We run after-school coding clubs, and we need a small programmable tracked robot that pupils build from a kit and then program. We own the robots, lend them to schools and pay for every repair. So it has to go together with hand tools and no soldering, and one broken part mustn't scrap the rest. We'd take about 3,000 kits a year and want parts and making under €60 each, cells included.

Built up, it has to fit a locker bay 200 mm wide, 200 mm deep and 180 mm high, and weigh under 900 g. On a hall floor it should do at least 0.4 m/s, turn on the spot and climb a 10 degree board. The lessons have it follow 20 mm black tape, drive toward the brighter side of a room, and look for obstacles ahead and square to either side without turning the whole robot. It also shows pictures, which we've drawn for 8 x 16 dots. Pupils drive it from a phone or an infrared handset too. Expect it to hit walls and table legs at full speed, every lesson.

Some things are fixed. Our lesson code runs on a Uno R3 format controller at 16 MHz, so keep that board outline and its headers. We already charge 18650 cells, so use two of them, 7.4 V, and let a pupil swap them without tools. Plan on 6 W average and 2 hours a charge. Pupils add their own bits with toy building-brick pins, so give them some 4.8 mm holes on an 8 mm grid. How it's made, and by whom, is up to you.

## Design

## What the tracks must pull

I size the drive at the 900 g limit, a weight of 8.8 N. A 10 degree board takes 8.8 x sin 10° = 1.5 N, or 0.77 N per track. For a turn on the spot I take friction of 0.5, up to 82 mm of track on the floor and 136 mm between track centres. The scrubbing moment is 0.5 x 8.8 x 0.082 / 4 = 0.090 N m, so each track pulls 0.66 N.

A 25 mm gearmotor of 34:1 gives 0.07 N m rated, 0.25 N m stalled and 200 rpm at 5 V. On a 20-tooth sprocket of 8.2 mm pitch (pitch radius 26.2 mm) that is 2.7 N per track rated and 9.5 N stalled. Unloaded speed is 20 x 8.2 mm x 200 / 60 = 0.55 m/s. The 9.5 N of a jammed track sizes the running gear.

## Two 54 mm motors in a narrow hull

With both motors on one axle line, the hull needs 2 x 54 mm plus its walls, about 111 mm. Add a 9.5 mm gap and a 45 mm track on each side and the robot is 220 mm wide, too much for the locker. So the left motor drives at the front and the right one at the rear, and the right running gear is the left one turned half a turn. The hull is then 69 mm wide inside: 54 for a motor, 6 for the end of the opposite idler's screw, and 9 left for the motor's lead. The robot is 181 mm wide.

The hull is 1.5 mm aluminium, laser-cut and folded down on four sides. A moulded hull would need a large tool for only 3,000 pieces a year, a cost that the €60 is better without. The motors bolt to the side walls from outside.

## Tracks that can be mended

A rubber belt is simpler, but one tear scraps it. I choose 38 moulded PA6 links per track on 1.5 mm steel pins. At 228,000 links a year the mould pays. Each pin has a knurled collar, 0.08 mm tight in the outer knuckle, and slides free in the rest. The track comes as a closed loop, pinned on a jig.

The sprocket's two tooth rows stand 30.2 mm apart. As one piece they would need side cores between them, so the sprocket is two identical ABS halves back to back, and one tool makes all four in a kit. They sit on the flats of a brass coupling, held by an M4 screw. At stall the 4 mm motor shaft carries 9.5 N at 25.5 mm from its bush: 242 N mm / 6.28 mm³ = 38.5 MPa in bending. How the gearbox's bush wears under that overhang is to be tested.

The idler is two ABS halves on flanged ball bearings. In one direction of drive the tight run passes round it, so it sees 2 x 9.5 = 19 N about 26 mm outside the wall. That is some 500 N mm on the M4 screw's thread root, or 165 MPa, against 640 MPa yield in class 8.8; the class and the tightening torque, which uses up part of that, are still to be set. A brass tube between the inner rings takes the clamp force. The outer bearing is pressed in and locates the wheel; the inner one slides, so no clamping goes through the balls. The axle moves 4 mm in a slot to set the track's slack.

## Cells out from the rear

The two cells lie across the hull's rear in an open holder, under an acrylic deck on 40 mm columns. A cell lifted over the holder's wall has 3.7 mm left to the deck and at least 1.3 mm to the screw heads under it, then comes out backwards by hand. The deck is 96 x 132 x 3 mm, laser-cut with no tooling.

## A head that looks sideways

A second and third fixed sonar would look sideways too, but cost two more modules and their leads. One sonar on a 9 g servo does it. An upright servo on the deck would put the sonar about 139 mm above the floor. Standing upside down inside the head, with its case turning and its output fixed, it brings that to 124 mm, nearer to what the robot may hit.

The head weighs about 24 g. Even with all of it at the outermost 50 mm, reaching 500 degrees a second in 0.1 s takes 0.005 N m, against the servo's lasting 0.04.

## Tape, light and pictures

Three reflective detectors hang under the nose at 11 mm pitch. Their bodies are 10.2 mm long, so this is nearly as close as they go, and the outer two then look 1 mm beyond the edges of 20 mm tape. Their lowest point is 6.4 mm above the floor. When the track meets a 10 degree board, the board is only 2.6 mm up at that place.

Two light sensors stand 72 mm apart at the deck's front. The 8 x 16 LED panel hangs on a polycarbonate plate below the deck's front edge, which leaves the deck to the head and boards. The plate is routed, since a laser chars polycarbonate, and folded hot.

## One board for all the leads

The controller keeps the Uno R3 outline and headers. A shield above it carries the motor bridges, converters, infrared receiver, radio and sockets, so every lead plugs in. The battery plug fits no other socket. The radio stands upright and sets the height, 162 mm.

Stalled motors draw 1.5 A each. Each has its own 4 A bridge and a 0.75 A resettable fuse for a lasting jam. Motor and line leads rise through a grommet in the hull. The sonar's lead arches over the head and the servo's loops behind it, with slack for the full swing.

## Building and mending it

Holder, columns and line pillars go on the hull first, then motors and couplings. The closed track goes on from the side with both wheels inside its loop; the idler's nut and the sprocket's screw hold them. The line sensor follows, then the deck with its display, the boards and their leads, the head and the cells.

To change a motor, undo that nut and that screw on both sides and draw off wheels and tracks, since the motor must draw back 12 mm and the opposite idler's screw leaves it only 9. The left motor also needs the line sensor off. Then unplug the motor's lead and free the coupling's set screw and two M3 screws. Boards and display plate come off with screws and plugs; the light sensors and head are held by brick pins and bushes.

## Check against the brief

- **Locker bay:** met in 200 x 200 x 180 mm. 182 wide with the tracks' side play and 162 high; 172 long, or just under 180 with the head part-turned and the rear idler at the end of its slot.
- **Under 900 g:** not shown yet. Pieces and leads come to about 800 g: motors and cells 270, tracks 115, hull 80, the rest 335. The boards' small parts must be added; to be weighed.
- **0.4 m/s:** met by sum. At the ramp's 0.02 N m the motor still turns at about 184 rpm, 0.50 m/s. Losses in the track hinges are to be tested.
- **Turn on the spot, 10 degree board:** torque met, 2.7 N against 0.77. The board also needs friction of 0.18 under hard nylon; to be tested on painted wood.
- **Tape and brighter side:** layout met; detector height and threshold to be tested.
- **Looking square to both sides:** not shown. The head is drawn to turn 90 degrees each way, but the horn's 20 splines centre the servo only to within 9, so it must be one with 99 degrees to either side.
- **8 x 16 dots, phone and handset, Uno R3, 16 MHz:** met. A 16 MHz resonator clocks the controller's ATmega328P, the Uno R3's own chip. One of the controller's four fixing holes lies 1.3 mm off the standard, so that its screw's head clears the header; a standard board would go on with three screws.
- **Brick holes:** met in size and pitch, 21 in the hull's nose. They lie under the deck and are reached from the sides; how well a pin holds in 1.5 mm sheet is to be tested.
- **Two 18650 cells, changed by hand:** met for protected cells, 67.6 mm long; whether the holder's springs reach shorter ones is to be tested. A 65 mm cell needs 2.6 mm more reach than drawn, so the clubs must say which they have.
- **2 hours:** met by sum, 7.4 V x 2.2 Ah / 6 W = 2.7 h; to be tested.
- **Hand tools, no soldering:** met; tracks, bearings and boards come ready assembled, and the motors and cell holder with their leads soldered on.
- **One broken part:** met for bolted and plugged parts. A single link needs its pins punched out, and whether the old knuckle grips a second pin is to be tested.
- **Full-speed knocks:** not met yet, as the head's bracket can break. A single knock on the display plate is met by sum; repeated ones are to be tested. Low obstacles, and table legs just beside the sonar, strike this 2 mm plate with up to 0.5 x 0.9 kg x (0.62 m/s)² = 0.17 J, at the motor rail's 5.7 V. To break it from a notch across its screw holes, (43 - 2 x 3.4) x 2 = 72 mm², takes only some 0.14 J in acrylic (2 kJ/m²), which repeated hits can also craze and in the end break into sharp pieces. In polycarbonate (about 60 kJ/m²) it takes 4.3 J, so the plate is polycarbonate, though that costs more. It is still to be tested on the acrylic deck, which takes the blow through the plate's screws and may crack there (it must then be polycarbonate too), with the LED panel and light sensors in place, at full speed against table legs and low edges. Walls touch the sonar first and tilt the servo's plastic output; to be tested. Still open: beside the servo the head's acrylic bracket has at most (48 - 13) x 2 = 70 mm², or 0.14 J, and can break at one knock. It must be polycarbonate, with a bumper before the sonar. Table legs, and walls met in reverse, also strike the tracks; what shafts and axle screws then bear must be worked out.
- **€60:** not costed; parts and making must be priced before release. The folded hull, laser-cut acrylic, shared sprocket tool and single sonar serve it.

design.py (build123d, millimetres) builds the pieces and their assembly, and ends with product, the parts list, where each made piece names the folder of its shop programs. Its other words: bodies: what moves as one, the first standing still; joins: how the copies of a body hold; joints: a tree, each at 0 in the pose drawn; loops: pins that close a linkage; rolls: how it runs on the floor; cables: drawn only; order: each copy with the way it comes from, and how far; show: about six seconds of the product at work; along: threaded on before the wire is fixed; yearly: how many are made in a year; spec: the ratings, loads, sizes and flows of such a product; drives: what moves each axis. Part 1 of 3:

FILE: design.py
"""Programmable mini tank robot: two link tracks, a panning sonar head and an 8 x 16 LED panel.

The robot faces -y and its left side is +x. The right running gear is the left one, turned half a turn about z.
"""
import math

from build123d import *


CUT = Mode.SUBTRACT
M3_CLEAR, M2_CLEAR = 3.4, 2.2
GRID, BRICK_HOLE = 8, 4.8  # brick-compatible beam holes
PCB, HEADER_PITCH, PH_PITCH = 1.6, 2.54, 2

# Track link: x across from the inner edge, y along from its own pin, z outward
PITCH, TEETH, STRAIGHT_LINKS = 8.2, 20, 8
TRACK_X, TRACK_W = 45.5, 45
BARREL_R, HINGE_PLAY, SIDE_PLAY = 1.75, 0.25, 0.2
KNUCKLES = [(0, 4.2), (8.8, 13.2), (19.6, 24.2), (28.6, 35.4), (39.2, 42.5)]
FINGERS = [(a[1] + SIDE_PLAY, b[0] - SIDE_PLAY) for a, b in zip(KNUCKLES, KNUCKLES[1:])]
HINGE_L = KNUCKLES[-1][1]
SHOES, SHOE_Z, TAB_W = [(3.5, 30.4), (33.8, 41)], (-1, 0.6), 3.8
GROUSER_R, GROUSER_W, GROUSER_NOTCHES = 3.3, (2.5, 2.1), (11.2, 22.2, 32.2)
TREAD_RIBS = [(3.9, 5.3), (9.4, 8), (12.8, 14), (20, 18.8), (23.8, 25), (29.4, 27.8), (34.3, 36), (40.6, 39.4)]
RIB_W, RIB_Z, BAR_W, BAR_Z = 0.7, 1.6, 0.9, 2.4
HORN_X, HORN_BASE, HORN_H = (11, 22.5), (2.2, 3.8), 4.5  # guide horns
TRACK_PIN_D, TRACK_PIN_L, TRACK_PIN_HEAD = 1.5, 42, (2.4, 0.8)
KNUCKLE_BORE, FINGER_BORE, BORE_LEAD = 1.6, 1.7, 0.3  # the pin slides through both links
TRACK_PIN_GRIP, TRACK_PIN_POINT = (1.68, 3.3), (0.7, 1.2)  # a knurled collar fills the outer knuckle, two diameters deep, and is pressed in on a jig
LINK_FOLD, TRACK_FLOAT = (-50, 25), 0.4  # how far a free link folds in and out on its pin, and how far the track floats to either side on its teeth
EJECTOR_MARK, EJECTOR_X = (1.3, 0.15), 19.8
TOOTH_ANGLE = 360 / TEETH
PITCH_R = PITCH / 2 / math.sin(math.pi / TEETH)
CHORD_R = PITCH / 2 / math.tan(math.pi / TEETH)
AXLE_Y, AXLE_Z = (STRAIGHT_LINKS + 1) * PITCH / 2, CHORD_R + GROUSER_R
LINKS = TEETH + 2 + 2 * STRAIGHT_LINKS

# Hull
HULL_W, HULL_L, HULL_H, HULL_TOP = 72, 122, 35, 49.5
HULL_T, HULL_BEND_R, HULL_CORNER_R = 1.5, 1.5, 3
HULL_UNDER, WALL_OUT, WALL_IN = HULL_TOP - HULL_T, HULL_W / 2, HULL_W / 2 - HULL_T
NOSE_GRID, NOSE_GRID_Y = (7, 3), -44
HULL_CABLE_D, HULL_CABLE_Y, GROMMET = 16, -8, (13, 19.5, 1.2)  # grommet's bore, outside and lip
AXLE_HOLE, IDLER_TRAVEL = 4.3, (-1, 3)  # the idler's axle slides in a slot to set the track's slack
COLUMNS, COLUMN_L = [(x, y) for y in (-18, 0) for x in (-18, 18)], 40
STANDOFF_THREAD = 9
LINE_PILLARS, LINE_PILLAR_L = [(-10, -17), (10, -17)], 33

# 25 mm gearmotor: 7 mm boss, two M3 at 17, 4 mm shaft with a flat
GEARBOX, MOTOR_CAN, MOTOR_BOSS, MOTOR_SCREWS = (25, 21), (24.4, 31), (7, 2.5), 17
SHAFT_D, SHAFT_L, SHAFT_FLAT, MOTOR_THREAD = 4, 12, 1.5, 5.5
MOTOR_L, MOTOR_TAGS = GEARBOX[1] + MOTOR_CAN[1] + 2, 16
WIRE_D, WIRE_PITCH = 1.2, 1.3
TIE, TIE_X = (2.5, 1), -11.5  # a tie holds each motor's lead to its can

# Sprocket half: z outward from the plane where the two halves meet
SPROCKET_X = TRACK_X + 17
TOOTH_Z, TOOTH_TIP_R, SEAT_R, FLANK_ANGLE = (13.9, 16.3), 27.3, 1.8, 25
RING_R, SPOKES, SPOKE_W = 20.5, 8, 4
CUP_FLOOR, CUP_R, CUP_TOP, WHEEL_WALL = 3, (6.4, 9), 17.8, 2
DRIVE_D, DRIVE_FLATS, DRIVE_L, DRIVE_PLAY = 8, 6.4, 5.7, 0.1
WASHER = (12, 4.3, 1)  # DIN 9021 M4

# Coupling
COUPLING_X, COUPLING_D, COUPLING_BORE, COUPLING_BORE_L, SET_SCREW_Z, SET_SCREW_L = 37.5, 9.5, 4.02, 10, 4.5, 3
COUPLING_BODY = SPROCKET_X - CUP_FLOOR - COUPLING_X
COUPLING_L, COUPLING_THREAD, TAP_DRILL, REAM_DRILL = COUPLING_BODY + DRIVE_L, 12, 3.3, (3.8, 10.6)

# Idler halves: z from each one's outer face toward the joint
IDLER_R, IDLER_X, IDLER_JOINT_X = 24.4, (47, 82), 58
IDLER_RIM, IDLER_WEB, IDLER_SEAT = (8, 12.5), (2, 2.5), (0.5, 4.5)  # inner half, outer half
IDLER_HUB_R, IDLER_PAD_R, IDLER_PAD_Z, IDLER_SPIGOT = 6.6, 12, 1, (9.4, 2)
IDLER_SCREW_R, IDLER_BOSS_D, IDLER_PILOT, IDLER_HOLE = 8.6, 5, (1.65, 9), 2.5
DRAFT, ROOT_R = 1, 0.5
BEARING, BEARING_FLANGE, BEARING_RING, BEARING_PRESS = (4, 9, 4), (10.3, 1), 5.6, 0.06  # F684ZZ
# The outer bearing is pressed home on its flange and locates the wheel. The inner one slides in its seat and stops on the tube, so no clamp goes through the balls
BEARING_SLIP, BEARING_FLOAT = 0.03, 0.3  # play in the inner seat, and under the inner flange
BEARING_X = (IDLER_X[0] + IDLER_SEAT[0] - BEARING_FLANGE[1] - BEARING_FLOAT, IDLER_X[1] - IDLER_SEAT[1] + BEARING_FLANGE[1])
AXLE_WASHER = (9, 4.3, 0.8)  # ISO 7089 M4, bridges the slot
SPACER_D, SPACER_BORE, SPACER_CHAMFER = 6, 4.2, 0.2
SPACER_L, TUBE_L = BEARING_X[0] - WALL_OUT - AXLE_WASHER[2], BEARING_X[1] - BEARING_X[0] - 2 * BEARING[2]

# Cell holder for two 18650 cells
HOLDER, HOLDER_Y, HOLDER_WALL, HOLDER_FLOOR, HOLDER_SIDE_H = (76, 41, 19), 34.5, 1.5, 2, 17
CELL_D, CELL_L, CELL_PITCH, CELL_BAY, CONTACT_T = 18.5, 67.6, 20, 18.7, 1  # IEC 18650, with its protection board
CELL_Z, HOLDER_END = HOLDER_FLOOR + CELL_D / 2, HOLDER[0] / 2 - HOLDER_WALL
FINGER_CUT, FINGER_CUT_Z = 28, 13  # the long walls are lower in the middle
FINGER_CUT_REAR_Z = 4  # there the rear and middle walls let a fingertip in under each cell
HOLDER_SCREW_X = 22
HOLDER_SCREWS = [(side * HOLDER_SCREW_X, HOLDER_Y) for side in (-1, 1)]

# Deck
DECK_W, DECK_Y, DECK_T, DECK_R = 96, (-82, 50), 3, 8
DECK_Z = HULL_TOP + COLUMN_L
DECK_TOP = DECK_Z + DECK_T
DECK_OPENING, DECK_OPENING_Y = (36, 22), -10
POWER_SLOT, POWER_SLOT_AT, POWER_LEAD_X = (28, 8), (40.5, 18), 42  # passes the battery plug with its latch
LIGHT_LEAD_D, LIGHT_LEAD_Y = 10, -39  # passes a three-way plug
TIE_SLOT, TIE_SLOTS = (7, 3), [(30, 0), (30, 8)]

# Display plate and LED panel
ACRYLIC_T, ACRYLIC_BEND_R = 2, 2  # the polycarbonate display plate has the same
BEND_OUT = ACRYLIC_T + ACRYLIC_BEND_R
VISOR_Y, VISOR_W, VISOR_TOP_W, VISOR_H, VISOR_SHOULDER = -85, 76, 43, 72.5, 28.5
VISOR_FLANGE, VISOR_PIN_HOLE = 21, 7  # the flange bears on the deck well behind its screws, and clears the head's front pins
VISOR_SCREWS = [(-16, -77), (16, -77)]
EYE_D, EYE_PITCH, EYE_Z, SMILE_HALF, SMILE_Z, SMILE_SAG, SMILE_W = 4, 16.8, 66.8, 6.6, 59.7, 3, 1.6
PANEL, PANEL_Z, PANEL_SCREWS, LED_PITCH, LED_COUNT = (72, 32), 34.5, (68, 28), 4, (16, 8)
PANEL_SOCKET_Y = 10.8

# Axle pins, and the modules that they carry
PIN_COLLAR, PIN_SHANK, PIN_AXLE, BUSH = (6, 2.5), 5.6, 7.6, (7.4, 4)
CROSS_ARM, BUSH_GRIP = 1.85, 0.04
PIN_FREE_D, PIN_LIP = 4.95, (5.4, 1)  # the slit shank has the hole's size at its collar and splays toward its lip; the hole springs it in
MODULE_Z = DECK_TOP + PIN_COLLAR[1]
LIGHT_X, LIGHT_Y, LIGHT_W, LIGHT_SPAN, LIGHT_CELL_Y, LIGHT_SOCKET_Y = 36, -62, 24, (-21.5, 10), -14, 3.7
LIGHT_PINS = [(side * LIGHT_X + dx, LIGHT_Y) for side in (1, -1) for dx in (-GRID, GRID)]
PAN_Y = -60
HEAD_PINS = [(x, LIGHT_Y + rows * GRID) for rows in (-1, 2) for x in (-GRID, GRID)]
BASE_W, BASE_SPAN, HORN_SCREWS = 24, (-16, 20), [(0, -10), (0, 10), (-6, 0), (6, 0)]
BASE_TOP = MODULE_Z + ACRYLIC_T

# Head: its origin lies on the pan axis, under the bracket. The 9 g servo stands upside down in it
HEAD_Z, FACE_Y, FACE_W, FACE_H, FACE_R, FOOT_FULL_Y, FOOT_END = 107, -35.5, 48, 30, 4, -16, (13, 2)
SERVO, SERVO_Y, SERVO_Z, SERVO_TABS, SERVO_SCREWS = (12.5, 22.5), -5, (-1, 21.5), (32.4, 2.5), 28
SERVO_CAP, SPLINE, SERVO_WINDOW, HORN_T = (11.4, 4), (4.8, 3), (13, 23), 1.5
SERVO_SEAMS = (6.5, 16.5)  # between gear cover, case and bottom cap
SPLINE_Z = HEAD_Z + SERVO_Z[0] - SERVO_CAP[1] - SPLINE[1]
SONAR, SONAR_Z, SONAR_SCREWS, CAN, CAN_PITCH = (45, 20), 17, (41, 17), (16, 12), 25.4  # HC-SR04
CRYSTAL, CRYSTAL_Y, SONAR_PINS_Y, SONAR_PINS_Z, PIN_WINDOW = (10.2, 3.8, 3.5), -7, 8.5, -3.3, (11, 4)
CAN_GRILLE = (1, 0.2)  # pitch and wire
DUPONT_L = 14

# Controller and shield: Uno R3 outline and headers, about the board's middle, with the USB socket toward +x
UNO, UNO_AT, PILLAR_L = (68.6, 53.3), (0.7, 14.7), 10
UNO_Z = DECK_TOP + PILLAR_L
SOCKET_STRIP_H, PIN_STRIP_H, HEADER_PIN, HEADER_HOLE = 8.5, 2.5, 0.64, 1
SHIELD_X, SHIELD_L, STACK_FOOT = (2.5 - UNO[0] / 2, UNO[0] / 2), 56, 1.2  # the shield's stacking headers are surface-mounted below it, so that no tail stands in a plug's way
SHIELD_Z = UNO_Z + PCB + SOCKET_STRIP_H + PIN_STRIP_H + STACK_FOOT
SHIELD_TOP = SHIELD_Z + PCB
UNO_HOLES = [(20.3, 24.1), (20.3, -24.1), (-31.7, 19), (-31.7, -8.9)]  # the second lies 1.3 off the standard, so that its screw's head clears the header
UNO_HEADERS = {"high": (10, 4.07, -24.13), "low": (8, -20.31, -24.13), "power": (8, -2.53, 24.13), "analog": (6, -22.85, 24.13)}  # pins, x, y
USB_AT, USB_BODY, USB_PINS = (25.6, -11.4), (16, 12, 10.6), [(0, 1.25), (0, -1.25), (2, -1.25), (2, 1.25)]
USB_LEGS = [(4.71, 6.02), (4.71, -6.02)]
JACK_AT, JACK_BODY, JACK_PINS = (22.5, 17), (14.4, 9, 10.6), [(0, 0), (6, 0), (3, 4.7)]
RESET_AT = (28.3, -22.5)
FRONT_SOCKET_Y, SIDE_SOCKET_X = -22, 29.1
FRONT_SOCKETS = {"right light": (3, -24.6), "left light": (3, -13.3), "sonar": (4, -1), "line": (5, 13.3)}  # ways, x
SIDE_SOCKETS = {"left motor": (2, -20), "spare": (3, -9.7), "right motor": (2, 0.6)}  # ways, y
BATTERY_AT = (22.6, 10.8)
JUMPER_BLOCKS, RADIO_AT, SERVO_HEADER_AT, PANEL_HEADER_AT, RECEIVER_AT = [(15, -4), (15, 8)], (-26, -2), (-24, 14), (-19.5, 14), (29.5, 23)
RADIO = (16, 34)
SHIELD_RESET_AT = (3, -11.5)  # the shield covers the controller's reset button, and so repeats it
# MSK-12C02 slide switch, with its knob toward -y; on the shield the knob stands out over the right edge
SWITCH_AT, SWITCH_W, SWITCH_Y, SWITCH_H, SWITCH_PEGS, SWITCH_PEG_HOLE = (-29.4, 14.5), 6.7, (-1.6, 1), 1.4, [(-1.5, -0.33), (1.5, -0.33)], 0.9
SWITCH_KNOB, SWITCH_TRAVEL, SWITCH_PINS = (1.3, 1.5, 0.8), 1.5, (-2.25, 0.75, 2.25)

# Line sensor board: its parts face the floor
LINE_BOARD, LINE_Y, DETECTOR_PITCH, DETECTOR_Y = (34, 54), -30, 11, -22
LINE_Z = HULL_UNDER - LINE_PILLAR_L
# TCRT5000, seen on its lenses: the emitter lies at the chamfered end, and anode and collector share a long side
EMITTER_PINS, RECEIVER_PINS = [(2.75, -1.27), (2.75, 1.27)], [(-2.75, 1.27), (-2.75, -1.27)]  # cathode, anode; collector, emitter
DETECTOR_CLIPS, DETECTOR_CLIP_HOLE, DETECTOR_PEG, DETECTOR_HOLE = [(0, -1.9), (0, 1.9)], 2.5, [(-4.65, -2.45)], 1

# JST PH plugs and sockets
PH_DEPTH, PH_PLUG_T, PH_PROUD, PH_AXIS, PH_HOLE = 4.6, 3.4, 2.4, 2.6, 0.75
PH_SMD_MOUTH, PH_SIDE_MOUTH, PH_TOP_H = 4.4, 6.25, 6
# Micro-Fit 3.0 battery plug and socket, which fit none of the others
POWER_PITCH, POWER_SOCKET, POWER_MOUTH, POWER_PEG, POWER_HOLES = 3, (9.65, 9.9, 4.4), 8.9, 4.32, (1.02, 3)  # holes: pins, peg
POWER_FINGER, POWER_PLUG, POWER_WIRE_D = (2.5, 6.3), (6.85, 7.7), 1.6  # 22 AWG
CONTACT_GRIP = 0.03  # by which a pin or plug spreads its contacts

PAN_HEADS = {1.2: (2.3, 1), 1.4: (2.6, 1.1), 2: (4, 1.6), 2.2: (4.2, 1.8), 3: (5.6, 2.4)}  # diameter, height
NUTS = {1.4: (3, 1.2), 2: (4, 1.6), 3: (5.5, 2.4), 4: (7, 3.2)}  # across flats, height


# ---------------------------------------------------------------- features, used inside a BuildPart

def block(x0, x1, y0, y1, z0, z1, mode=Mode.ADD):
    with Locations(((x0 + x1) / 2, (y0 + y1) / 2, (z0 + z1) / 2)):
        Box(abs(x1 - x0), abs(y1 - y0), abs(z1 - z0), mode=mode)


def rods(d, z0, z1, places=((0, 0),), mode=Mode.ADD):
    with Locations(*[(x, y, (z0 + z1) / 2) for x, y in places]):
        Cylinder(d / 2, abs(z1 - z0), mode=mode)


def posts(w, z0, z1, places, mode=Mode.ADD):
    with Locations(*[(x, y, (z0 + z1) / 2) for x, y in places]):
        Box(w, w, abs(z1 - z0), mode=mode)


def rod_x(d, x0, x1, y=0, z=0, mode=Mode.ADD):
    with Locations(((x0 + x1) / 2, y, z)):
        Cylinder(d / 2, abs(x1 - x0), rotation=(0, 90, 0), mode=mode)


def outline(points, plane=Plane.XY):
    return plane * Face(Wire.make_polygon(points))


def turned(profile, mode=Mode.ADD):
    """Revolves (radius, z) corners about z; a third number rounds its corner."""
    section = outline([corner[:2] for corner in profile], Plane.XZ)
    for r, z, rounding in [corner for corner in profile if len(corner) == 3]:
        section = section.fillet_2d(rounding, section.vertices().sort_by_distance((r, 0, z))[:1])
    revolve(section, Axis.Z, mode=mode)


def quarter_bend(plane, centre, inner, outer, toward):
    """The section of a right-angle bend, in the quadrant that toward points to."""
    with BuildSketch(plane) as section:
        with Locations(centre):
            Circle(outer)
            Circle(inner, mode=CUT)
            Rectangle(outer, outer, align=[Align.MIN if t > 0 else Align.MAX for t in toward], mode=Mode.INTERSECT)
    return section.sketch


def row(count, pitch, x=0, y=0, along="x"):
    steps = [(k - (count - 1) / 2) * pitch for k in range(count)]
    return [(x + s, y) if along == "x" else (x, y + s) for s in steps]


def corners(size):
    return [(sx * size[0] / 2, sy * size[1] / 2) for sy in (-1, 1) for sx in (-1, 1)]


def around(radius, count, start=0):
    return [(radius * math.cos(a), radius * math.sin(a)) for a in (math.radians(start + k * 360 / count) for k in range(count))]


def shifted(places, by):
    return [(x + by[0], y + by[1]) for x, y in places]


def lean(height):
    return height * math.tan(math.radians(DRAFT))


def cored(d, floor, mouth, places):
    """Moulded holes, d at their floor and drafted toward their mouth."""
    radii = [d / 2, d / 2 + 0.6 * lean(abs(mouth - floor))]
    with Locations(*[(x, y, (floor + mouth) / 2) for x, y in places]):
        Cone(*(radii if mouth > floor else radii[::-1]), abs(mouth - floor), mode=CUT)


# ---------------------------------------------------------------- hull and running gear

def hull_top():
    with BuildSketch() as top:
        Rectangle(HULL_W - 2 * (HULL_T + HULL_BEND_R), HULL_L - 2 * (HULL_T + HULL_BEND_R))
        with Locations((0, NOSE_GRID_Y)), GridLocations(GRID, GRID, *NOSE_GRID):
            Circle(BRICK_HOLE / 2, mode=CUT)
        with Locations(*COLUMNS, *LINE_PILLARS, *HOLDER_SCREWS):
            Circle(M3_CLEAR / 2, mode=CUT)
        with Locations((0, HULL_CABLE_Y)):
            Circle(HULL_CABLE_D / 2, mode=CUT)
    return top.sketch


def hull_wall(length, axles):
    """A wall seen from outside; y = 0 is where its bend ends."""
    bend = HULL_T + HULL_BEND_R
    with BuildSketch() as wall:
        Rectangle(length - 2 * bend, HULL_H - bend, align=(Align.CENTER, Align.MAX))
        fillet(wall.vertices().group_by(Axis.Y)[0], HULL_CORNER_R)
        if axles:
            with Locations((-AXLE_Y, AXLE_Z - HULL_TOP + bend)):
                Circle(MOTOR_BOSS[0] / 2 + 0.15, mode=CUT)
                with GridLocations(1, MOTOR_SCREWS, 1, 2):
                    Circle(M3_CLEAR / 2, mode=CUT)
            with Locations((AXLE_Y + sum(IDLER_TRAVEL) / 2, AXLE_Z - HULL_TOP + bend)):
                SlotCenterToCenter(IDLER_TRAVEL[1] - IDLER_TRAVEL[0], AXLE_HOLE, mode=CUT)
    return wall.sketch


def make_hull():
    bend = HULL_T + HULL_BEND_R
    with BuildPart() as hull:
        extrude(hull_top(), HULL_T, dir=(0, 0, -1))
        for turn in range(0, 360, 90):
            across, length = (HULL_L, HULL_W) if turn % 180 else (HULL_W, HULL_L)
            wall = Plane((across / 2 - HULL_T, 0, -bend), x_dir=(0, 1, 0), z_dir=(1, 0, 0)) * hull_wall(length, axles=not turn % 180)
            fold = quarter_bend(Plane.XZ, (across / 2 - bend, -bend), HULL_BEND_R, bend, (1, 1))
            extrude(Rot(0, 0, turn) * wall, HULL_T)
            extrude(Rot(0, 0, turn) * fold, length / 2 - bend, both=True)
    return hull.part


def make_track_link():
    clear = BARREL_R + HINGE_PLAY
    with BuildPart() as link:
        # grouser, over the hinge
        with BuildSketch(Plane.YZ):
            Polygon((-GROUSER_W[0] / 2, 0), (GROUSER_W[0] / 2, 0), (GROUSER_W[1] / 2, GROUSER_R + 0.2), (-GROUSER_W[1] / 2, GROUSER_R + 0.2), align=None)
            Circle(GROUSER_R, mode=Mode.INTERSECT)
        extrude(amount=HINGE_L)
        with BuildSketch(Plane.XZ) as side:
            Polygon((0, 0), (HINGE_L, 0), (HINGE_L, 2), (HINGE_L - 2.5, GROUSER_R + 0.1), (2.5, GROUSER_R + 0.1), (0, 2), align=None)
            with Locations(*[(x, GROUSER_R) for x in GROUSER_NOTCHES]):
                Rectangle(3, 1, mode=CUT)
        extrude(amount=GROUSER_W[0], both=True, mode=Mode.INTERSECT)
        rods(EJECTOR_MARK[0], GROUSER_R - EJECTOR_MARK[1], GROUSER_R + 1, [(EJECTOR_X, 0)], CUT)
        for x0, x1 in FINGERS:
            rod_x(2 * clear, x0 - SIDE_PLAY, x1 + SIDE_PLAY, mode=CUT)
        # shoe, hinge barrels and outer tab
        for x0, x1 in SHOES:
            block(x0, x1, clear, PITCH - clear, *SHOE_Z)
            for a, b in KNUCKLES:
                if min(b, x1) > max(a, x0):
                    block(max(a, x0), min(b, x1), 0, clear, *SHOE_Z)
        block(SHOES[1][1], TRACK_W, (PITCH - TAB_W) / 2, (PITCH + TAB_W) / 2, *SHOE_Z)
        for x0, x1 in KNUCKLES:
            rod_x(2 * BARREL_R, x0, x1)
        for x0, x1 in FINGERS:
            block(x0, x1, PITCH - clear, PITCH, *SHOE_Z)
            rod_x(2 * BARREL_R, x0, x1, PITCH)
        # tread ribs, and the bar across the tooth window
        with BuildSketch(Plane.XY.offset(SHOE_Z[1])):
            for a, b in TREAD_RIBS:
                Polygon((a - RIB_W / 2, clear), (a + RIB_W / 2, clear), (b + RIB_W / 2, PITCH - clear), (b - RIB_W / 2, PITCH - clear), align=None)
            for left, right in (TREAD_RIBS[1:3], TREAD_RIBS[3:5]):
                with Locations(((left[1] + right[1]) / 2, PITCH - clear - RIB_W / 2)):
                    Rectangle(right[1] - left[1], RIB_W)
        extrude(amount=RIB_Z - SHOE_Z[1])
        bar = (PITCH - BAR_W) / 2, (PITCH + BAR_W) / 2
        block(*KNUCKLES[3], *bar, SHOE_Z[1], BAR_Z)
        block(SHOES[0][1], SHOES[1][0], *bar, SHOE_Z[1], RIB_Z, CUT)
        # guide horns
        with BuildSketch(Plane.XY.offset(SHOE_Z[0])):
            with Locations(*[(x, PITCH / 2) for x in HORN_X]):
                Rectangle(*HORN_BASE)
        extrude(amount=-HORN_H, taper=5)
        rod_x(KNUCKLE_BORE, 0, TRACK_W, mode=CUT)
        rod_x(FINGER_BORE, 0, TRACK_W, PITCH, mode=CUT)
        with Locations((HINGE_L - BORE_LEAD / 2, 0, 0)):
            Cone(KNUCKLE_BORE / 2, KNUCKLE_BORE / 2 + BORE_LEAD / 2, BORE_LEAD, rotation=(0, 90, 0), mode=CUT)
    return link.part


def track_pin_profile():
    r, head_r, head_h = TRACK_PIN_D / 2, TRACK_PIN_HEAD[0] / 2, TRACK_PIN_HEAD[1]
    (grip_d, grip_l), (point_d, point_l) = TRACK_PIN_GRIP, TRACK_PIN_POINT
    return [(0, -TRACK_PIN_L), (point_d / 2, -TRACK_PIN_L), (r, point_l - TRACK_PIN_L), (r, -grip_l - 0.2), (grip_d / 2, -grip_l), (grip_d / 2, 0),
            (head_r, 0), (head_r, head_h / 2), (head_r - 0.4, head_h), (0, head_h)]


def make_track_pin():
    with BuildPart() as pin:
        turned(track_pin_profile())
    return pin.part


def make_sprocket_half():
    flank = math.radians(FLANK_ANGLE)
    foot, mouth = (-SEAT_R * math.sin(flank), SEAT_R * math.cos(flank)), (2, SEAT_R / math.cos(flank) + 2 * math.tan(flank))
    with BuildPart() as half:
        # toothed ring and spokes
        with BuildSketch(Plane.XY.offset(TOOTH_Z[0])):
            Circle(TOOTH_TIP_R)
            with PolarLocations(PITCH_R, TEETH, TOOTH_ANGLE / 2):
                Circle(SEAT_R, mode=CUT)
                Polygon((foot[0], -foot[1]), (mouth[0], -mouth[1]), mouth, foot, align=None, mode=CUT)
            Circle(RING_R, mode=CUT)
            with PolarLocations((CUP_R[1] + RING_R) / 2 + 0.75, SPOKES):
                Rectangle(RING_R - CUP_R[1] + 0.5, SPOKE_W)
        extrude(amount=TOOTH_Z[1] - TOOTH_Z[0])
        # hub cup, stiffening bead and spoke ribs
        top_r = CUP_R[1] + WHEEL_WALL
        turned([(0, 0), (CUP_R[0] + WHEEL_WALL - 0.3, 0), (top_r, TOOTH_Z[0]), (top_r - 0.2, CUP_TOP), (CUP_R[1], CUP_TOP), (CUP_R[0], CUP_FLOOR, 0.4), (0, CUP_FLOOR)])
        bead = TOOTH_Z[1] + 0.8
        turned([(RING_R + 0.6, TOOTH_Z[1]), (RING_R + 2.2, TOOTH_Z[1]), (RING_R + 2, bead), (RING_R + 0.8, bead)])
        rib = outline([(top_r - 1, TOOTH_Z[1]), (RING_R + 1.2, TOOTH_Z[1]), (RING_R + 1.2, bead - 0.2), (top_r - 1, CUP_TOP - 0.2)], Plane.XZ)
        for k in range(SPOKES):
            extrude(Rot(0, 0, k * 360 / SPOKES) * rib, 0.7, both=True)
        # bore with two flats
        with BuildSketch():
            Circle((DRIVE_D + DRIVE_PLAY) / 2)
            Rectangle(DRIVE_FLATS + DRIVE_PLAY, 2 * DRIVE_D, mode=Mode.INTERSECT)
        extrude(amount=CUP_FLOOR, mode=CUT)
    return half.part


def idler_frame(rim, web, joint):
    """Rim, six ribs and three screw bosses of an idler half."""
    inside, back = IDLER_R - WHEEL_WALL, web + WHEEL_WALL
    turned([(IDLER_R, 0), (IDLER_R - lean(rim) * 0.8, rim), (inside + lean(rim) * 0.8, rim), (inside, back, ROOT_R),
            (inside - 1.5, back), (inside - 1.5, web), (inside, web, ROOT_R), (inside + 0.4, 0)])
    for k in range(6):
        section = outline([(-0.6, web + 0.5), (0.6, web + 0.5), (0.6 - lean(rim - back), rim - 1), (lean(rim - back) - 0.6, rim - 1)], Plane.YZ.offset(IDLER_HUB_R - 0.8))
        extrude(Rot(0, 0, 30 + 60 * k) * section, inside - IDLER_HUB_R + 1.5)
    with Locations(*[(x, y, (back - 1.5 + joint) / 2) for x, y in around(IDLER_SCREW_R, 3)]):
        Cone(IDLER_BOSS_D / 2 + lean(joint) * 0.3, IDLER_BOSS_D / 2 - lean(joint) * 0.3, joint - back + 1.5)


def make_idler_inner_half():
    rim, web, seat, joint = IDLER_RIM[0], IDLER_WEB[0], IDLER_SEAT[0], IDLER_JOINT_X - IDLER_X[0]
    seat_r, spigot_r, end = (BEARING[1] + BEARING_SLIP) / 2, IDLER_SPIGOT[0] / 2, joint + IDLER_SPIGOT[1]
    with BuildPart() as half:
        turned([(seat_r + 0.3, seat), (IDLER_HUB_R - 0.5, seat), (IDLER_HUB_R - 0.3, web, ROOT_R), (IDLER_R - 1, web), (IDLER_R - 1, web + WHEEL_WALL), (IDLER_HUB_R, web + WHEEL_WALL, ROOT_R),
                (IDLER_HUB_R - lean(joint), joint), (spigot_r, joint), (spigot_r, end - 0.3), (spigot_r - 0.3, end), (spigot_r - 1.1, end),
                (spigot_r - 0.9, seat + BEARING[2]), (seat_r - 0.2, seat + BEARING[2]), (seat_r, seat + BEARING[2] - 1), (seat_r, seat + 0.3)])
        idler_frame(rim, web, joint)
        cored(IDLER_HOLE - 0.2, web, joint, around(IDLER_SCREW_R, 3))
    return half.part


def make_idler_outer_half():
    rim, web, seat, joint = IDLER_RIM[1], IDLER_WEB[1], IDLER_SEAT[1], IDLER_X[1] - IDLER_JOINT_X
    seat_r, well_r, mouth_r = (BEARING[1] - BEARING_PRESS) / 2, BEARING_FLANGE[0] / 2 + 0.15, IDLER_SPIGOT[0] / 2 + 0.05
    pad_back, pilot_end = IDLER_PAD_Z + WHEEL_WALL + 0.5, joint - IDLER_PILOT[1]
    with BuildPart() as half:
        turned([(well_r + 0.1, IDLER_PAD_Z), (IDLER_PAD_R - 0.5, IDLER_PAD_Z), (IDLER_PAD_R, web, ROOT_R), (IDLER_R - 1, web), (IDLER_R - 1, web + WHEEL_WALL), (IDLER_PAD_R - 1.6, web + WHEEL_WALL),
                (IDLER_PAD_R - 1.9, pad_back), (IDLER_HUB_R + 0.3, pad_back, ROOT_R), (IDLER_HUB_R - 0.2, joint), (mouth_r + 0.3, joint), (mouth_r, joint - 0.3), (mouth_r, joint - IDLER_SPIGOT[1] - 0.2),
                (seat_r, seat + BEARING[2] - 1), (seat_r, seat + 0.3), (seat_r + 0.3, seat), (well_r, seat)])
        idler_frame(rim, web, joint)
        cored(IDLER_PILOT[0], pilot_end, joint, around(IDLER_SCREW_R, 3))
        cored(IDLER_HOLE - 0.3, pilot_end, 0, around(IDLER_SCREW_R, 3))
        rods(IDLER_HOLE, 0, pad_back, around(IDLER_SCREW_R, 3, 60), CUT)
    return half.part


def make_coupling():
    r, drive_r = COUPLING_D / 2, DRIVE_D / 2
    with BuildPart() as coupling:
        turned([(COUPLING_BORE / 2 + 0.3, 0), (r - 0.4, 0), (r, 0.4), (r, COUPLING_BODY), (drive_r, COUPLING_BODY), (drive_r, COUPLING_L - 0.5), (drive_r - 0.5, COUPLING_L),
                (2, COUPLING_L), (2, COUPLING_L - COUPLING_THREAD), (TAP_DRILL / 2, COUPLING_L - COUPLING_THREAD), (TAP_DRILL / 2, REAM_DRILL[1] + 0.15),
                (REAM_DRILL[0] / 2, REAM_DRILL[1]), (REAM_DRILL[0] / 2, COUPLING_BORE_L), (COUPLING_BORE / 2, COUPLING_BORE_L), (COUPLING_BORE / 2, 0.3)])
        for side in (-1, 1):
            block(side * DRIVE_FLATS / 2, side * r, -r, r, COUPLING_BODY, COUPLING_L, CUT)
        rod_x(3, -r, 0, z=SET_SCREW_Z, mode=CUT)
    return coupling.part


def sleeve(length):
    r, bore, c = SPACER_D / 2, SPACER_BORE / 2, SPACER_CHAMFER
    with BuildPart() as tube:
        turned([(bore, 0), (r - c, 0), (r, c), (r, length - c), (r - c, length), (bore, length)])
    return tube.part


def make_axle_spacer():
    return sleeve(SPACER_L)


def make_bearing_tube():
    return sleeve(TUBE_L)


# ---------------------------------------------------------------- acrylic and polycarbonate

def make_deck():
    with BuildPart() as deck:
        with BuildSketch():
            with Locations((0, sum(DECK_Y) / 2)):
                RectangleRounded(DECK_W, DECK_Y[1] - DECK_Y[0], DECK_R)
            with Locations(*COLUMNS, *VISOR_SCREWS, *shifted(UNO_HOLES, UNO_AT)):
                Circle(M3_CLEAR / 2, mode=CUT)
            with Locations(*LIGHT_PINS, *HEAD_PINS):
                Circle(BRICK_HOLE / 2, mode=CUT)
            with Locations((0, DECK_OPENING_Y)):
                SlotOverall(*DECK_OPENING, rotation=90, mode=CUT)
            with Locations(POWER_SLOT_AT):
                SlotOverall(*POWER_SLOT, rotation=90, mode=CUT)
            with Locations(*TIE_SLOTS):
                SlotOverall(*TIE_SLOT, mode=CUT)
            with Locations(*row(2, 2 * LIGHT_X, y=LIGHT_LEAD_Y)):
                Circle(LIGHT_LEAD_D / 2, mode=CUT)
        extrude(amount=DECK_T)
    return deck.part


def display_face():
    """The upright part, seen from the front; y = 0 is the deck's underside."""
    with BuildSketch() as face:
        half = [(VISOR_W / 2, -VISOR_H), (VISOR_W / 2, -VISOR_SHOULDER), (VISOR_TOP_W / 2, -BEND_OUT)]
        Polygon(*half, *[(-x, y) for x, y in reversed(half)], align=None)
        fillet(face.vertices().group_by(Axis.Y)[1], 15)
        fillet(face.vertices().group_by(Axis.Y)[0], 3)
        with Locations(*shifted(corners(PANEL_SCREWS), (0, PANEL_Z - DECK_Z))):
            Circle(M2_CLEAR / 2, mode=CUT)
        with Locations(*row(2, EYE_PITCH, y=EYE_Z - DECK_Z)):
            Circle(EYE_D / 2, mode=CUT)
        smile = SMILE_Z - DECK_Z
        SlotArc(Edge.make_three_point_arc((-SMILE_HALF, smile), (0, smile - SMILE_SAG), (SMILE_HALF, smile)), SMILE_W, mode=CUT)
    return face.sketch


def display_flange():
    """The part under the deck; y = 0 is the front face."""
    with BuildSketch() as flange:
        with Locations((0, BEND_OUT)):
            Rectangle(VISOR_TOP_W, VISOR_FLANGE - BEND_OUT, align=(Align.CENTER, Align.MIN))
        fillet(flange.vertices().group_by(Axis.Y)[-1], 3)
        with Locations(*shifted(VISOR_SCREWS, (0, -VISOR_Y))):
            Circle(M3_CLEAR / 2, mode=CUT)
        with Locations(*shifted(HEAD_PINS[:2], (0, -VISOR_Y))):
            Circle(VISOR_PIN_HOLE / 2, mode=CUT)
    return flange.sketch


def make_display_plate():
    with BuildPart() as plate:
        extrude(Plane.XZ * display_face(), ACRYLIC_T, dir=(0, 1, 0))
        extrude(quarter_bend(Plane.YZ, (BEND_OUT, -BEND_OUT), ACRYLIC_BEND_R, BEND_OUT, (-1, 1)), VISOR_TOP_W / 2, both=True)
        extrude(display_flange(), ACRYLIC_T, dir=(0, 0, -1))
    return plate.part


def head_face():
    """The upright part, seen from the front; y = 0 is the foot's underside."""
    with BuildSketch() as face:
        with Locations((0, BEND_OUT)):
            Rectangle(FACE_W, FACE_H - BEND_OUT, align=(Align.CENTER, Align.MIN))
        fillet(face.vertices().group_by(Axis.Y)[-1], FACE_R)
        with Locations((0, SONAR_Z)):
            with Locations(*row(2, CAN_PITCH)):
                Circle(CAN[0] / 2 + 0.2, mode=CUT)
            with Locations(*corners(SONAR_SCREWS)):
                Circle(0.8, mode=CUT)
            with Locations((0, CRYSTAL_Y)):
                SlotOverall(CRYSTAL[0] + 1.2, CRYSTAL[1] + 1.2, mode=CUT)
            with Locations((0, SONAR_PINS_Y)):
                RectangleRounded(*PIN_WINDOW, 0.4, mode=CUT)
    return face.sketch


def head_foot():
    with BuildSketch() as foot:
        half = [(FACE_W / 2, FACE_Y + BEND_OUT), (FACE_W / 2, FOOT_FULL_Y), (FOOT_END[0] - 2, sum(FOOT_END))]
        Polygon(*half, *[(-x, y) for x, y in reversed(half)], align=None)
        fillet([v for v in foot.vertices() if v.Y > FOOT_FULL_Y - 1], FOOT_END[0] - 2)
        with Locations((0, SERVO_Y)):
            RectangleRounded(*SERVO_WINDOW, 0.4, mode=CUT)
            with GridLocations(1, SERVO_SCREWS, 1, 2):
                Circle(M2_CLEAR / 2, mode=CUT)
    return foot.sketch


def make_head_bracket():
    with BuildPart() as bracket:
        extrude(head_foot(), ACRYLIC_T, dir=(0, 0, 1))
        extrude(quarter_bend(Plane.YZ, (FACE_Y + BEND_OUT, BEND_OUT), ACRYLIC_BEND_R, BEND_OUT, (-1, -1)), FACE_W / 2, both=True)
        extrude(Plane.XZ.offset(-FACE_Y) * head_face(), ACRYLIC_T, dir=(0, 1, 0))
    return bracket.part


def make_head_base():
    with BuildPart() as base:
        with BuildSketch():
            with Locations((0, sum(BASE_SPAN) / 2)):
                RectangleRounded(BASE_W, BASE_SPAN[1] - BASE_SPAN[0], 3)
            with Locations(*shifted(HEAD_PINS, (0, -PAN_Y)), (0, 0)):
                Circle(BRICK_HOLE / 2 + 0.1, mode=CUT)
            with Locations(*HORN_SCREWS):
                Circle(0.75, mode=CUT)
        extrude(amount=ACRYLIC_T)
    return base.part


# ---------------------------------------------------------------- circuit boards, bare

def uno_header_pins():
    return [p for n, x, y in UNO_HEADERS.values() for p in row(n, HEADER_PITCH, x, y)]


def jumper_pins(x=0, y=0):
    return [p for cx, _ in row(2, HEADER_PITCH, x) for p in row(4, HEADER_PITCH, cx, y, "y")]


def bare_board(shape, *holes):
    """holes: (diameter, places)."""
    with BuildPart() as board:
        extrude(shape, PCB, dir=(0, 0, 1))
        for d, places in holes:
            rods(d, 0, PCB, places, CUT)
    return board.part


def rounded_outline(w, l, r, y=0):
    with BuildSketch() as shape:
        with Locations((0, y)):
            RectangleRounded(w, l, r)
    return shape.sketch


def make_controller_board():
    x, y = UNO[0] / 2, UNO[1] / 2
    with BuildSketch() as shape:
        Polygon((x, -y), (x, y), (2.5 - x, y), (2.5 - x, y - 2.5), (-x, y - 5), (-x, -11.2), (2.5 - x, -13.7), (2.5 - x, 1.5 - y), (4 - x, -y), align=None)
        fillet(shape.vertices(), 1)
    return bare_board(shape.sketch, (3.2, UNO_HOLES), (HEADER_HOLE, uno_header_pins()), (0.92, shifted(USB_PINS, USB_AT)), (2.33, shifted(USB_LEGS, USB_AT)), (1.6, shifted(JACK_PINS, JACK_AT)))


def make_motor_shield():
    strips = [*row(6, HEADER_PITCH, *RADIO_AT, "y"), *row(3, HEADER_PITCH, *SERVO_HEADER_AT, "y"), *row(4, HEADER_PITCH, *PANEL_HEADER_AT, "y")]
    jumpers = [p for at in JUMPER_BLOCKS for p in jumper_pins(*at)]
    pegs = shifted([(y, -x) for x, y in SWITCH_PEGS], SWITCH_AT)
    shape = Pos(sum(SHIELD_X) / 2, 0) * rounded_outline(SHIELD_X[1] - SHIELD_X[0], SHIELD_L, 2)
    return bare_board(shape, (HEADER_HOLE, strips + jumpers), (0.9, row(3, HEADER_PITCH, *RECEIVER_AT)), (SWITCH_PEG_HOLE, pegs),
                      (POWER_HOLES[0], row(2, POWER_PITCH, *BATTERY_AT, "y")), (POWER_HOLES[1], shifted([(POWER_PEG, 0)], BATTERY_AT)))


def make_led_panel():
    return bare_board(rounded_outline(*PANEL, 1.5), (M2_CLEAR, corners(PANEL_SCREWS)))


def make_line_board():
    detectors = [(d, shifted(places, at)) for at in row(3, DETECTOR_PITCH, y=DETECTOR_Y)
                 for d, places in ((DETECTOR_HOLE, EMITTER_PINS + RECEIVER_PINS + DETECTOR_PEG), (DETECTOR_CLIP_HOLE, DETECTOR_CLIPS))]
    return bare_board(rounded_outline(*LINE_BOARD, 2), (3.2, shifted(LINE_PILLARS, (0, -LINE_Y))), *detectors, (PH_HOLE, row(5, PH_PITCH, y=HULL_CABLE_Y - LINE_Y)))


def make_light_board():
    shape = rounded_outline(LIGHT_W, LIGHT_SPAN[1] - LIGHT_SPAN[0], 1.5, sum(LIGHT_SPAN) / 2)
    return bare_board(shape, (BRICK_HOLE + 0.1, row(2, 2 * GRID)), (0.8, row(2, 3.4, y=LIGHT_CELL_Y)), (PH_HOLE, row(3, PH_PITCH, y=LIGHT_SOCKET_Y)))


# ---------------------------------------------------------------- bought: fasteners

def hexagon(across_flats, z0, z1, mode=Mode.ADD):
    extrude(outline(around(across_flats / math.sqrt(3), 6), Plane.XY.offset(z0)), z1 - z0, dir=(0, 0, 1), mode=mode)


def make_pan_screw(d, length, tapping=False):
    head, high = PAN_HEADS[d]
    tip = [(0.09 * d, -length), (d / 2, 0.8 * d - length)] if tapping else [(0.38 * d, -length), (d / 2, 0.12 * d - length)]
    with BuildPart() as screw:
        turned([(0, -length), *tip, (d / 2, 0), (head / 2, 0), (head / 2, 0.45 * high), (0.43 * head, 0.78 * high), (0.29 * head, high), (0, high)])
        recess = outline([(-0.1 * head, 0.3 * high), (0.1 * head, 0.3 * high), (0.27 * head, high), (-0.27 * head, high)], Plane.XZ)
        for turn in (0, 90):
            extrude(Rot(0, 0, turn) * recess, 0.06 * head, both=True, mode=CUT)
    return screw.part


def make_cap_screw(length):
    with BuildPart() as screw:
        turned([(0, -length), (1.55, -length), (2, 0.5 - length), (2, 0), (3.5, 0), (3.5, 3.6), (3.15, 4), (0, 4)])
        hexagon(3, 1.8, 4, CUT)
    return screw.part


def make_countersunk_screw():
    with BuildPart() as screw:
        turned([(0, -8), (1.2, -8), (1.5, -7.7), (1.5, -1.86), (3.36, 0), (0, 0)])
        hexagon(2, -1.3, 0, CUT)
    return screw.part


def make_set_screw():
    with BuildPart() as screw:
        turned([(0, -SET_SCREW_L), (1.15, -SET_SCREW_L), (1.5, 0.35 - SET_SCREW_L), (1.5, 0), (0, 0)])
        hexagon(1.5, -1.2, 0, CUT)
    return screw.part


def make_nut(d, locking=False):
    flats, high = NUTS[d]
    with BuildPart() as nut:
        hexagon(flats, 0, high)
        turned([(0, 0), (flats / 2 - 0.02, 0), (0.6 * flats, 0.07 * flats), (0.6 * flats, high - 0.07 * flats), (flats / 2 - 0.02, high), (0, high)], Mode.INTERSECT)
        if locking:
            turned([(0, high), (3.3, high), (3.3, 4.5), (2.8, 5), (0, 5)])
        rods(d, 0, 5, mode=CUT)
    return nut.part


def make_washer(outside, bore, thick):
    with BuildPart() as washer:
        rods(outside, 0, thick)
        rods(bore, 0, thick, mode=CUT)
    return washer.part


def make_grommet():
    """z = 0 is the top of its sheet."""
    bore, outside, groove, lip = GROMMET[0] / 2, GROMMET[1] / 2, HULL_CABLE_D / 2, GROMMET[2]
    with BuildPart() as grommet:
        turned([(bore, lip, 0.8), (outside, lip, 0.8), (outside, 0), (groove, 0), (groove, -HULL_T), (outside, -HULL_T), (outside, -HULL_T - lip, 0.8), (bore, -HULL_T - lip, 0.8)])
    return grommet.part


def make_cable_tie():
    """Round a motor's can and the two wires that lie on its +y side."""
    r = MOTOR_CAN[0] / 2
    with BuildPart() as tie:
        with BuildSketch():
            for grow, mode in ((TIE[1], Mode.ADD), (0, CUT)):
                Circle(r + grow, mode=mode)
                Polygon((r / 2, r * 0.8 + grow), (WIRE_PITCH, r + WIRE_D + grow), (-WIRE_PITCH, r + WIRE_D + grow), (-r / 2, r * 0.8 + grow), align=None, mode=mode)
        extrude(amount=TIE[0] / 2, both=True)
        block(-2, 2, -r - 0.3, -r - 3.8, -2.2, 2.2)
    return tie.part


def make_standoff(flats, length):
    with BuildPart() as standoff:
        hexagon(flats, 0, length)
        rods(3, 0, STANDOFF_THREAD, mode=CUT)
        rods(3, length - STANDOFF_THREAD, length, mode=CUT)
    return standoff.part


def cross_section(arm, z):
    with BuildSketch(Plane.XY.offset(z)) as cross:
        Rectangle(BRICK_HOLE, arm)
        Rectangle(arm, BRICK_HOLE)
        Circle(BRICK_HOLE / 2 - 0.01, mode=Mode.INTERSECT)
    return cross.sketch


def make_axle_pin():
    """A slit friction pin below the collar, a cross axle above it; z = 0 bears on the deck."""
    with BuildPart() as pin:
        r, lip_r, lip_z = PIN_FREE_D / 2, PIN_LIP[0] / 2, PIN_LIP[1] - PIN_SHANK
        turned([(1.6, -PIN_SHANK), (r - 0.3, -PIN_SHANK), (lip_r, lip_z - 0.3), (r, lip_z), (BRICK_HOLE / 2, 0), (PIN_COLLAR[0] / 2, 0), (PIN_COLLAR[0] / 2, PIN_COLLAR[1]), (0, PIN_COLLAR[1]), (0, 1), (1.6, 1)])
        block(-lip_r, lip_r, -0.5, 0.5, -PIN_SHANK, 0, CUT)
        extrude(cross_section(CROSS_ARM, PIN_COLLAR[1]), PIN_AXLE)
    return pin.part


def make_half_bush():
    r, high = BUSH[0] / 2, BUSH[1]
    with BuildPart() as bush:
        turned([(0, 0), (r - 0.2, 0), (r, 0.2), (r, 1), (r - 0.8, 1.7), (r - 0.8, high - 1.7), (r, high - 1), (r, high - 0.2), (r - 0.2, high), (0, high)])
        extrude(cross_section(CROSS_ARM - BUSH_GRIP, 0), high, mode=CUT)
    return bush.part


# ---------------------------------------------------------------- bought: drives and supply

def make_gearmotor():
    """z = 0 is the face that bears on the hull."""
    can_end = -GEARBOX[1] - MOTOR_CAN[1]
    with BuildPart() as motor:
        turned([(0, -MOTOR_L), (3.2, -MOTOR_L), (3.2, can_end), (MOTOR_CAN[0] / 2 - 0.6, can_end), (MOTOR_CAN[0] / 2, can_end + 0.6), (MOTOR_CAN[0] / 2, -GEARBOX[1]),
                (GEARBOX[0] / 2, -GEARBOX[1]), (GEARBOX[0] / 2, -0.4), (GEARBOX[0] / 2 - 0.4, 0), (MOTOR_BOSS[0] / 2, 0), (MOTOR_BOSS[0] / 2, MOTOR_BOSS[1]), (0, MOTOR_BOSS[1])])
        for x, _ in row(2, MOTOR_TAGS):
            block(x - 0.25, x + 0.25, -1, 1, -MOTOR_L, can_end)
        rods(3, -MOTOR_THREAD, 0, row(2, MOTOR_SCREWS), CUT)
        rods(SHAFT_D + 0.04, -8, MOTOR_BOSS[1], mode=CUT)
        rods(10, -11, -8, mode=CUT)  # room of the output gear
    return motor.part


def make_gearmotor_shaft():
    with BuildPart() as shaft:
        turned([(0, -10.9), (4.8, -10.9), (4.8, -8.1), (SHAFT_D / 2, -8.1), (SHAFT_D / 2, SHAFT_L - 0.3), (SHAFT_D / 2 - 0.3, SHAFT_L), (0, SHAFT_L)])
        block(-SHAFT_D, -SHAFT_FLAT, -SHAFT_D, SHAFT_D, SHAFT_L - 8, SHAFT_L, CUT)
    return shaft.part


def make_bearing_inner_ring():
    with BuildPart() as ring:
        rods(BEARING_RING, 0, BEARING[2])
        rods(BEARING[0], 0, BEARING[2], mode=CUT)
    return ring.part


def make_bearing_outer_ring():
    """With its shields; the flange lies on z = 0."""
    r, inner, (flange_d, flange_t), wide = BEARING[1] / 2, BEARING_RING / 2 + 0.03, BEARING_FLANGE, BEARING[2]
    with BuildPart() as ring:
        turned([(r - 0.7, 0), (flange_d / 2, 0), (flange_d / 2, flange_t), (r, flange_t), (r, wide - 0.2), (r - 0.2, wide), (r - 0.7, wide), (r - 0.7, wide - 0.3), (inner, wide - 0.3), (inner, 0.3), (r - 0.7, 0.3)])
    return ring.part

def make_cell_holder():
    length, wide, high = HOLDER
    with BuildPart() as holder:
        with BuildSketch(Plane.YZ) as end:
            Rectangle(wide, high, align=(Align.CENTER, Align.MIN))
            fillet(end.vertices().group_by(Axis.Y)[-1], 3)
        extrude(amount=length / 2, both=True)
        block(-HOLDER_END, HOLDER_END, -wide, wide, HOLDER_SIDE_H, high, CUT)
        for _, y in row(2, CELL_PITCH, along="y"):
            rod_x(CELL_BAY, -HOLDER_END, HOLDER_END, y, HOLDER_FLOOR + CELL_BAY / 2, CUT)
            block(-HOLDER_END, HOLDER_END, y - CELL_D / 2 + 0.35, y + CELL_D / 2 - 0.35, CELL_Z, high, CUT)  # the lips snap over the cell
            rod_x(3, -length, length, y, CELL_Z, CUT)
        for floor, front in ((FINGER_CUT_Z, -wide), (FINGER_CUT_REAR_Z, -CELL_PITCH / 2)):
            with BuildSketch(Plane.XZ.offset(-front)):
                with Locations((0, floor)):
                    RectangleRounded(FINGER_CUT, 2 * high, 3, align=(Align.CENTER, Align.MIN))
            extrude(amount=-2 * wide, mode=CUT)
        rods(6.8, HOLDER_FLOOR, high, row(2, 2 * HOLDER_SCREW_X), CUT)
        with Locations(*[(x, y, HOLDER_FLOOR) for x, y in row(2, 2 * HOLDER_SCREW_X)]):
            CounterSinkHole(1.6, 3.36, counter_sink_angle=90)
    return holder.part


def cell_eyelet():
    """Riveted through the holder's end wall, whose inside is z = 0."""
    turned([(0.8, -HOLDER_WALL - 0.4), (2.6, -HOLDER_WALL - 0.4), (2.6, -HOLDER_WALL), (1.5, -HOLDER_WALL), (1.5, 0), (4, 0), (4, 0.4), (2.5, CONTACT_T), (0.8, CONTACT_T)])


def make_cell_contact():
    with BuildPart() as contact:
        cell_eyelet()
    return contact.part


def make_cell_spring():
    """A conical coil on its eyelet, which presses the cell against the other contact."""
    end = 2 * HOLDER_END - CONTACT_T - CELL_L + 0.3
    with BuildPart() as spring:
        cell_eyelet()
        turned([(3.4, 0.2), (4, 0.2), (2.6, end), (2, end)])
    return spring.part


def make_cell():
    r = CELL_D / 2
    with BuildPart() as cell:
        turned([(0, 0), (r - 0.4, 0), (r, 0.5), (r, CELL_L - 1.7), (r - 0.4, CELL_L - 1.2), (3.3, CELL_L - 1.2), (3.3, CELL_L), (0, CELL_L)])
    return cell.part


def make_servo():
    """In the head's coordinates."""
    cap_end = SERVO_Z[0] - SERVO_CAP[1]
    with BuildPart() as servo:
        with BuildSketch(Plane.XY.offset(SERVO_Z[0])):
            with Locations((0, SERVO_Y)):
                RectangleRounded(*SERVO, 0.8)
        extrude(amount=SERVO_Z[1] - SERVO_Z[0])
        for z in SERVO_SEAMS:
            with BuildSketch(Plane.XY.offset(z)):
                with Locations((0, SERVO_Y)):
                    Rectangle(*SERVO)
                    RectangleRounded(SERVO[0] - 0.4, SERVO[1] - 0.4, 0.6, mode=CUT)
            extrude(amount=0.2, mode=CUT)
        with BuildSketch(Plane.XY.offset(ACRYLIC_T)):
            with Locations((0, SERVO_Y)):
                RectangleRounded(SERVO[0], SERVO_TABS[0], 1)
                with GridLocations(1, SERVO_SCREWS, 1, 2):
                    Circle(M2_CLEAR / 2, mode=CUT)
        extrude(amount=SERVO_TABS[1])
        rods(SERVO_CAP[0], cap_end, SERVO_Z[0])
        rods(5.4, cap_end, SERVO_Z[0], [(0, -6)])
        rods(SPLINE[0] + 0.06, cap_end, cap_end + 1.5, mode=CUT)
        rods(9.4, cap_end + 1.5, cap_end + 4.5, mode=CUT)  # room of the output gear
    return servo.part


def spline_section(z):
    return outline([p for pair in zip(around(SPLINE[0] / 2, 20), around(SPLINE[0] / 2 - 0.25, 20, 9)) for p in pair], Plane.XY.offset(z))


def make_servo_output():
    """z = 0 is the spline's end."""
    with BuildPart() as output:
        extrude(spline_section(0), SPLINE[1] - 0.2, dir=(0, 0, 1))
        rods(SPLINE[0], SPLINE[1] - 0.2, SPLINE[1] + 1.6)
        rods(9, SPLINE[1] + 1.6, SPLINE[1] + 4.4)
        rods(2, 0, 4, mode=CUT)
    return output.part


def make_servo_horn():
    """z = 0 bears on the head base."""
    seat = SPLINE_Z - BASE_TOP
    with BuildPart() as horn:
        with BuildSketch():
            SlotOverall(26, 4.4, rotation=90)
            SlotOverall(16, 3.8)
            with Locations(*HORN_SCREWS):
                Circle(0.45, mode=CUT)
        extrude(amount=HORN_T)
        rods(7.2, 0, seat + SPLINE[1] - 0.4)
        extrude(spline_section(seat), SPLINE[1], dir=(0, 0, 1), mode=CUT)
        rods(4.6, 0, seat - 1, mode=CUT)
        rods(M2_CLEAR, 0, seat, mode=CUT)
    return horn.part


# ---------------------------------------------------------------- bought: sensors, sockets and plugs

def make_sonar_board():
    """z = 0 is the face that carries the transducers; the header's pins point up behind it."""
    with BuildPart() as board:
        extrude(rounded_outline(*SONAR, 1), PCB, dir=(0, 0, -1))
        rods(1.6, -PCB, 0, corners(SONAR_SCREWS), CUT)
        block(-2 * HEADER_PITCH, 2 * HEADER_PITCH, SONAR_PINS_Y - 1.5, SONAR_PINS_Y + 1, SONAR_PINS_Z - 1.3, -PCB)
        for x, y in row(4, HEADER_PITCH, y=SONAR_PINS_Y):
            rods(1.2, 0, 1.2, [(x, y)])
            block(x - HEADER_PIN / 2, x + HEADER_PIN / 2, y, y + 7, SONAR_PINS_Z - HEADER_PIN / 2, SONAR_PINS_Z + HEADER_PIN / 2)
        for x in (-13, 0, 13):
            block(x - 2, x + 2, -6, 3, -PCB - 1.5, -PCB)
    return board.part


def make_sonar_can():
    r, high = CAN[0] / 2, CAN[1]
    with BuildPart() as can:
        turned([(0, 0), (r, 0), (r, high - 0.5), (r - 0.5, high), (r - 1.7, high), (r - 1.7, high - 2), (0, high - 2)])
    return can.part


def make_sonar_mesh():
    """The radiating cone behind its grille."""
    r, floor, top, (pitch, wire) = CAN[0] / 2 - 1.7, CAN[1] - 2, CAN[1] - 0.5, CAN_GRILLE
    with BuildPart() as mesh:
        turned([(0, floor), (r, floor), (r, top), (r - 0.5, top), (r - 1.2, floor + 0.6), (3.4, floor + 0.6), (3.2, floor + 1), (0.8, floor + 0.4), (0, floor + 0.9)])
        with BuildSketch(Plane.XY.offset(top)):
            Circle(r)
            with Locations(*[(x, y) for x, _ in row(12, pitch) for _, y in row(12, pitch, along="y") if math.hypot(x, y) < r - 1]):
                Rectangle(pitch - wire, pitch - wire, mode=CUT)
        extrude(amount=wire)
    return mesh.part


def make_sonar_crystal():
    with BuildPart() as crystal:
        with BuildSketch():
            SlotOverall(*CRYSTAL[:2])
        extrude(amount=CRYSTAL[2])
        fillet(crystal.edges().group_by(Axis.Z)[-1], 0.5)
    return crystal.part


def make_radio_module():
    """Stands on its socket strip, whose pins lie along y."""
    with BuildPart() as module:
        block(-1.25, 1.25, -3 * HEADER_PITCH, 3 * HEADER_PITCH, 0, 3.5)
        posts(HEADER_PIN, -5.5, 0, row(6, HEADER_PITCH, along="y"))
        block(-0.2, 1.4, -RADIO[0] / 2, RADIO[0] / 2, 1.8, 1.8 + RADIO[1])
        block(-1, -0.2, -6.5, 6.5, 11.5, RADIO[1] + 1.5)
        block(-2.6, -1, -5.5, 5.5, 13, 29)
    return module.part


def make_socket_strip(pins):
    with BuildPart() as strip:
        block(-pins * HEADER_PITCH / 2, pins * HEADER_PITCH / 2, -1.25, 1.25, 0, SOCKET_STRIP_H)
        posts(HEADER_PIN - CONTACT_GRIP, 2, SOCKET_STRIP_H, row(pins, HEADER_PITCH), CUT)
        posts(HEADER_PIN, -PCB - 1.8, 0, row(pins, HEADER_PITCH))
    return strip.part


def make_stacking_strip(pins):
    """Surface-mounted: its feet point to either side in turn."""
    with BuildPart() as strip:
        block(-pins * HEADER_PITCH / 2, pins * HEADER_PITCH / 2, -1.25, 1.25, STACK_FOOT, STACK_FOOT + PIN_STRIP_H)
        posts(HEADER_PIN, 0, STACK_FOOT + PIN_STRIP_H + 5.8, row(pins, HEADER_PITCH))
        for k, (x, _) in enumerate(row(pins, HEADER_PITCH)):
            block(x - HEADER_PIN / 2, x + HEADER_PIN / 2, 0, HEADER_PITCH if k % 2 else -HEADER_PITCH, 0, HEADER_PIN)
    return strip.part


def make_pin_strip(places):
    xs, ys = zip(*places)
    with BuildPart() as strip:
        block(min(xs) - 1.25, max(xs) + 1.25, min(ys) - 1.25, max(ys) + 1.25, 0, PIN_STRIP_H)
        posts(HEADER_PIN, -3, PIN_STRIP_H + 5.8, places)
    return strip.part
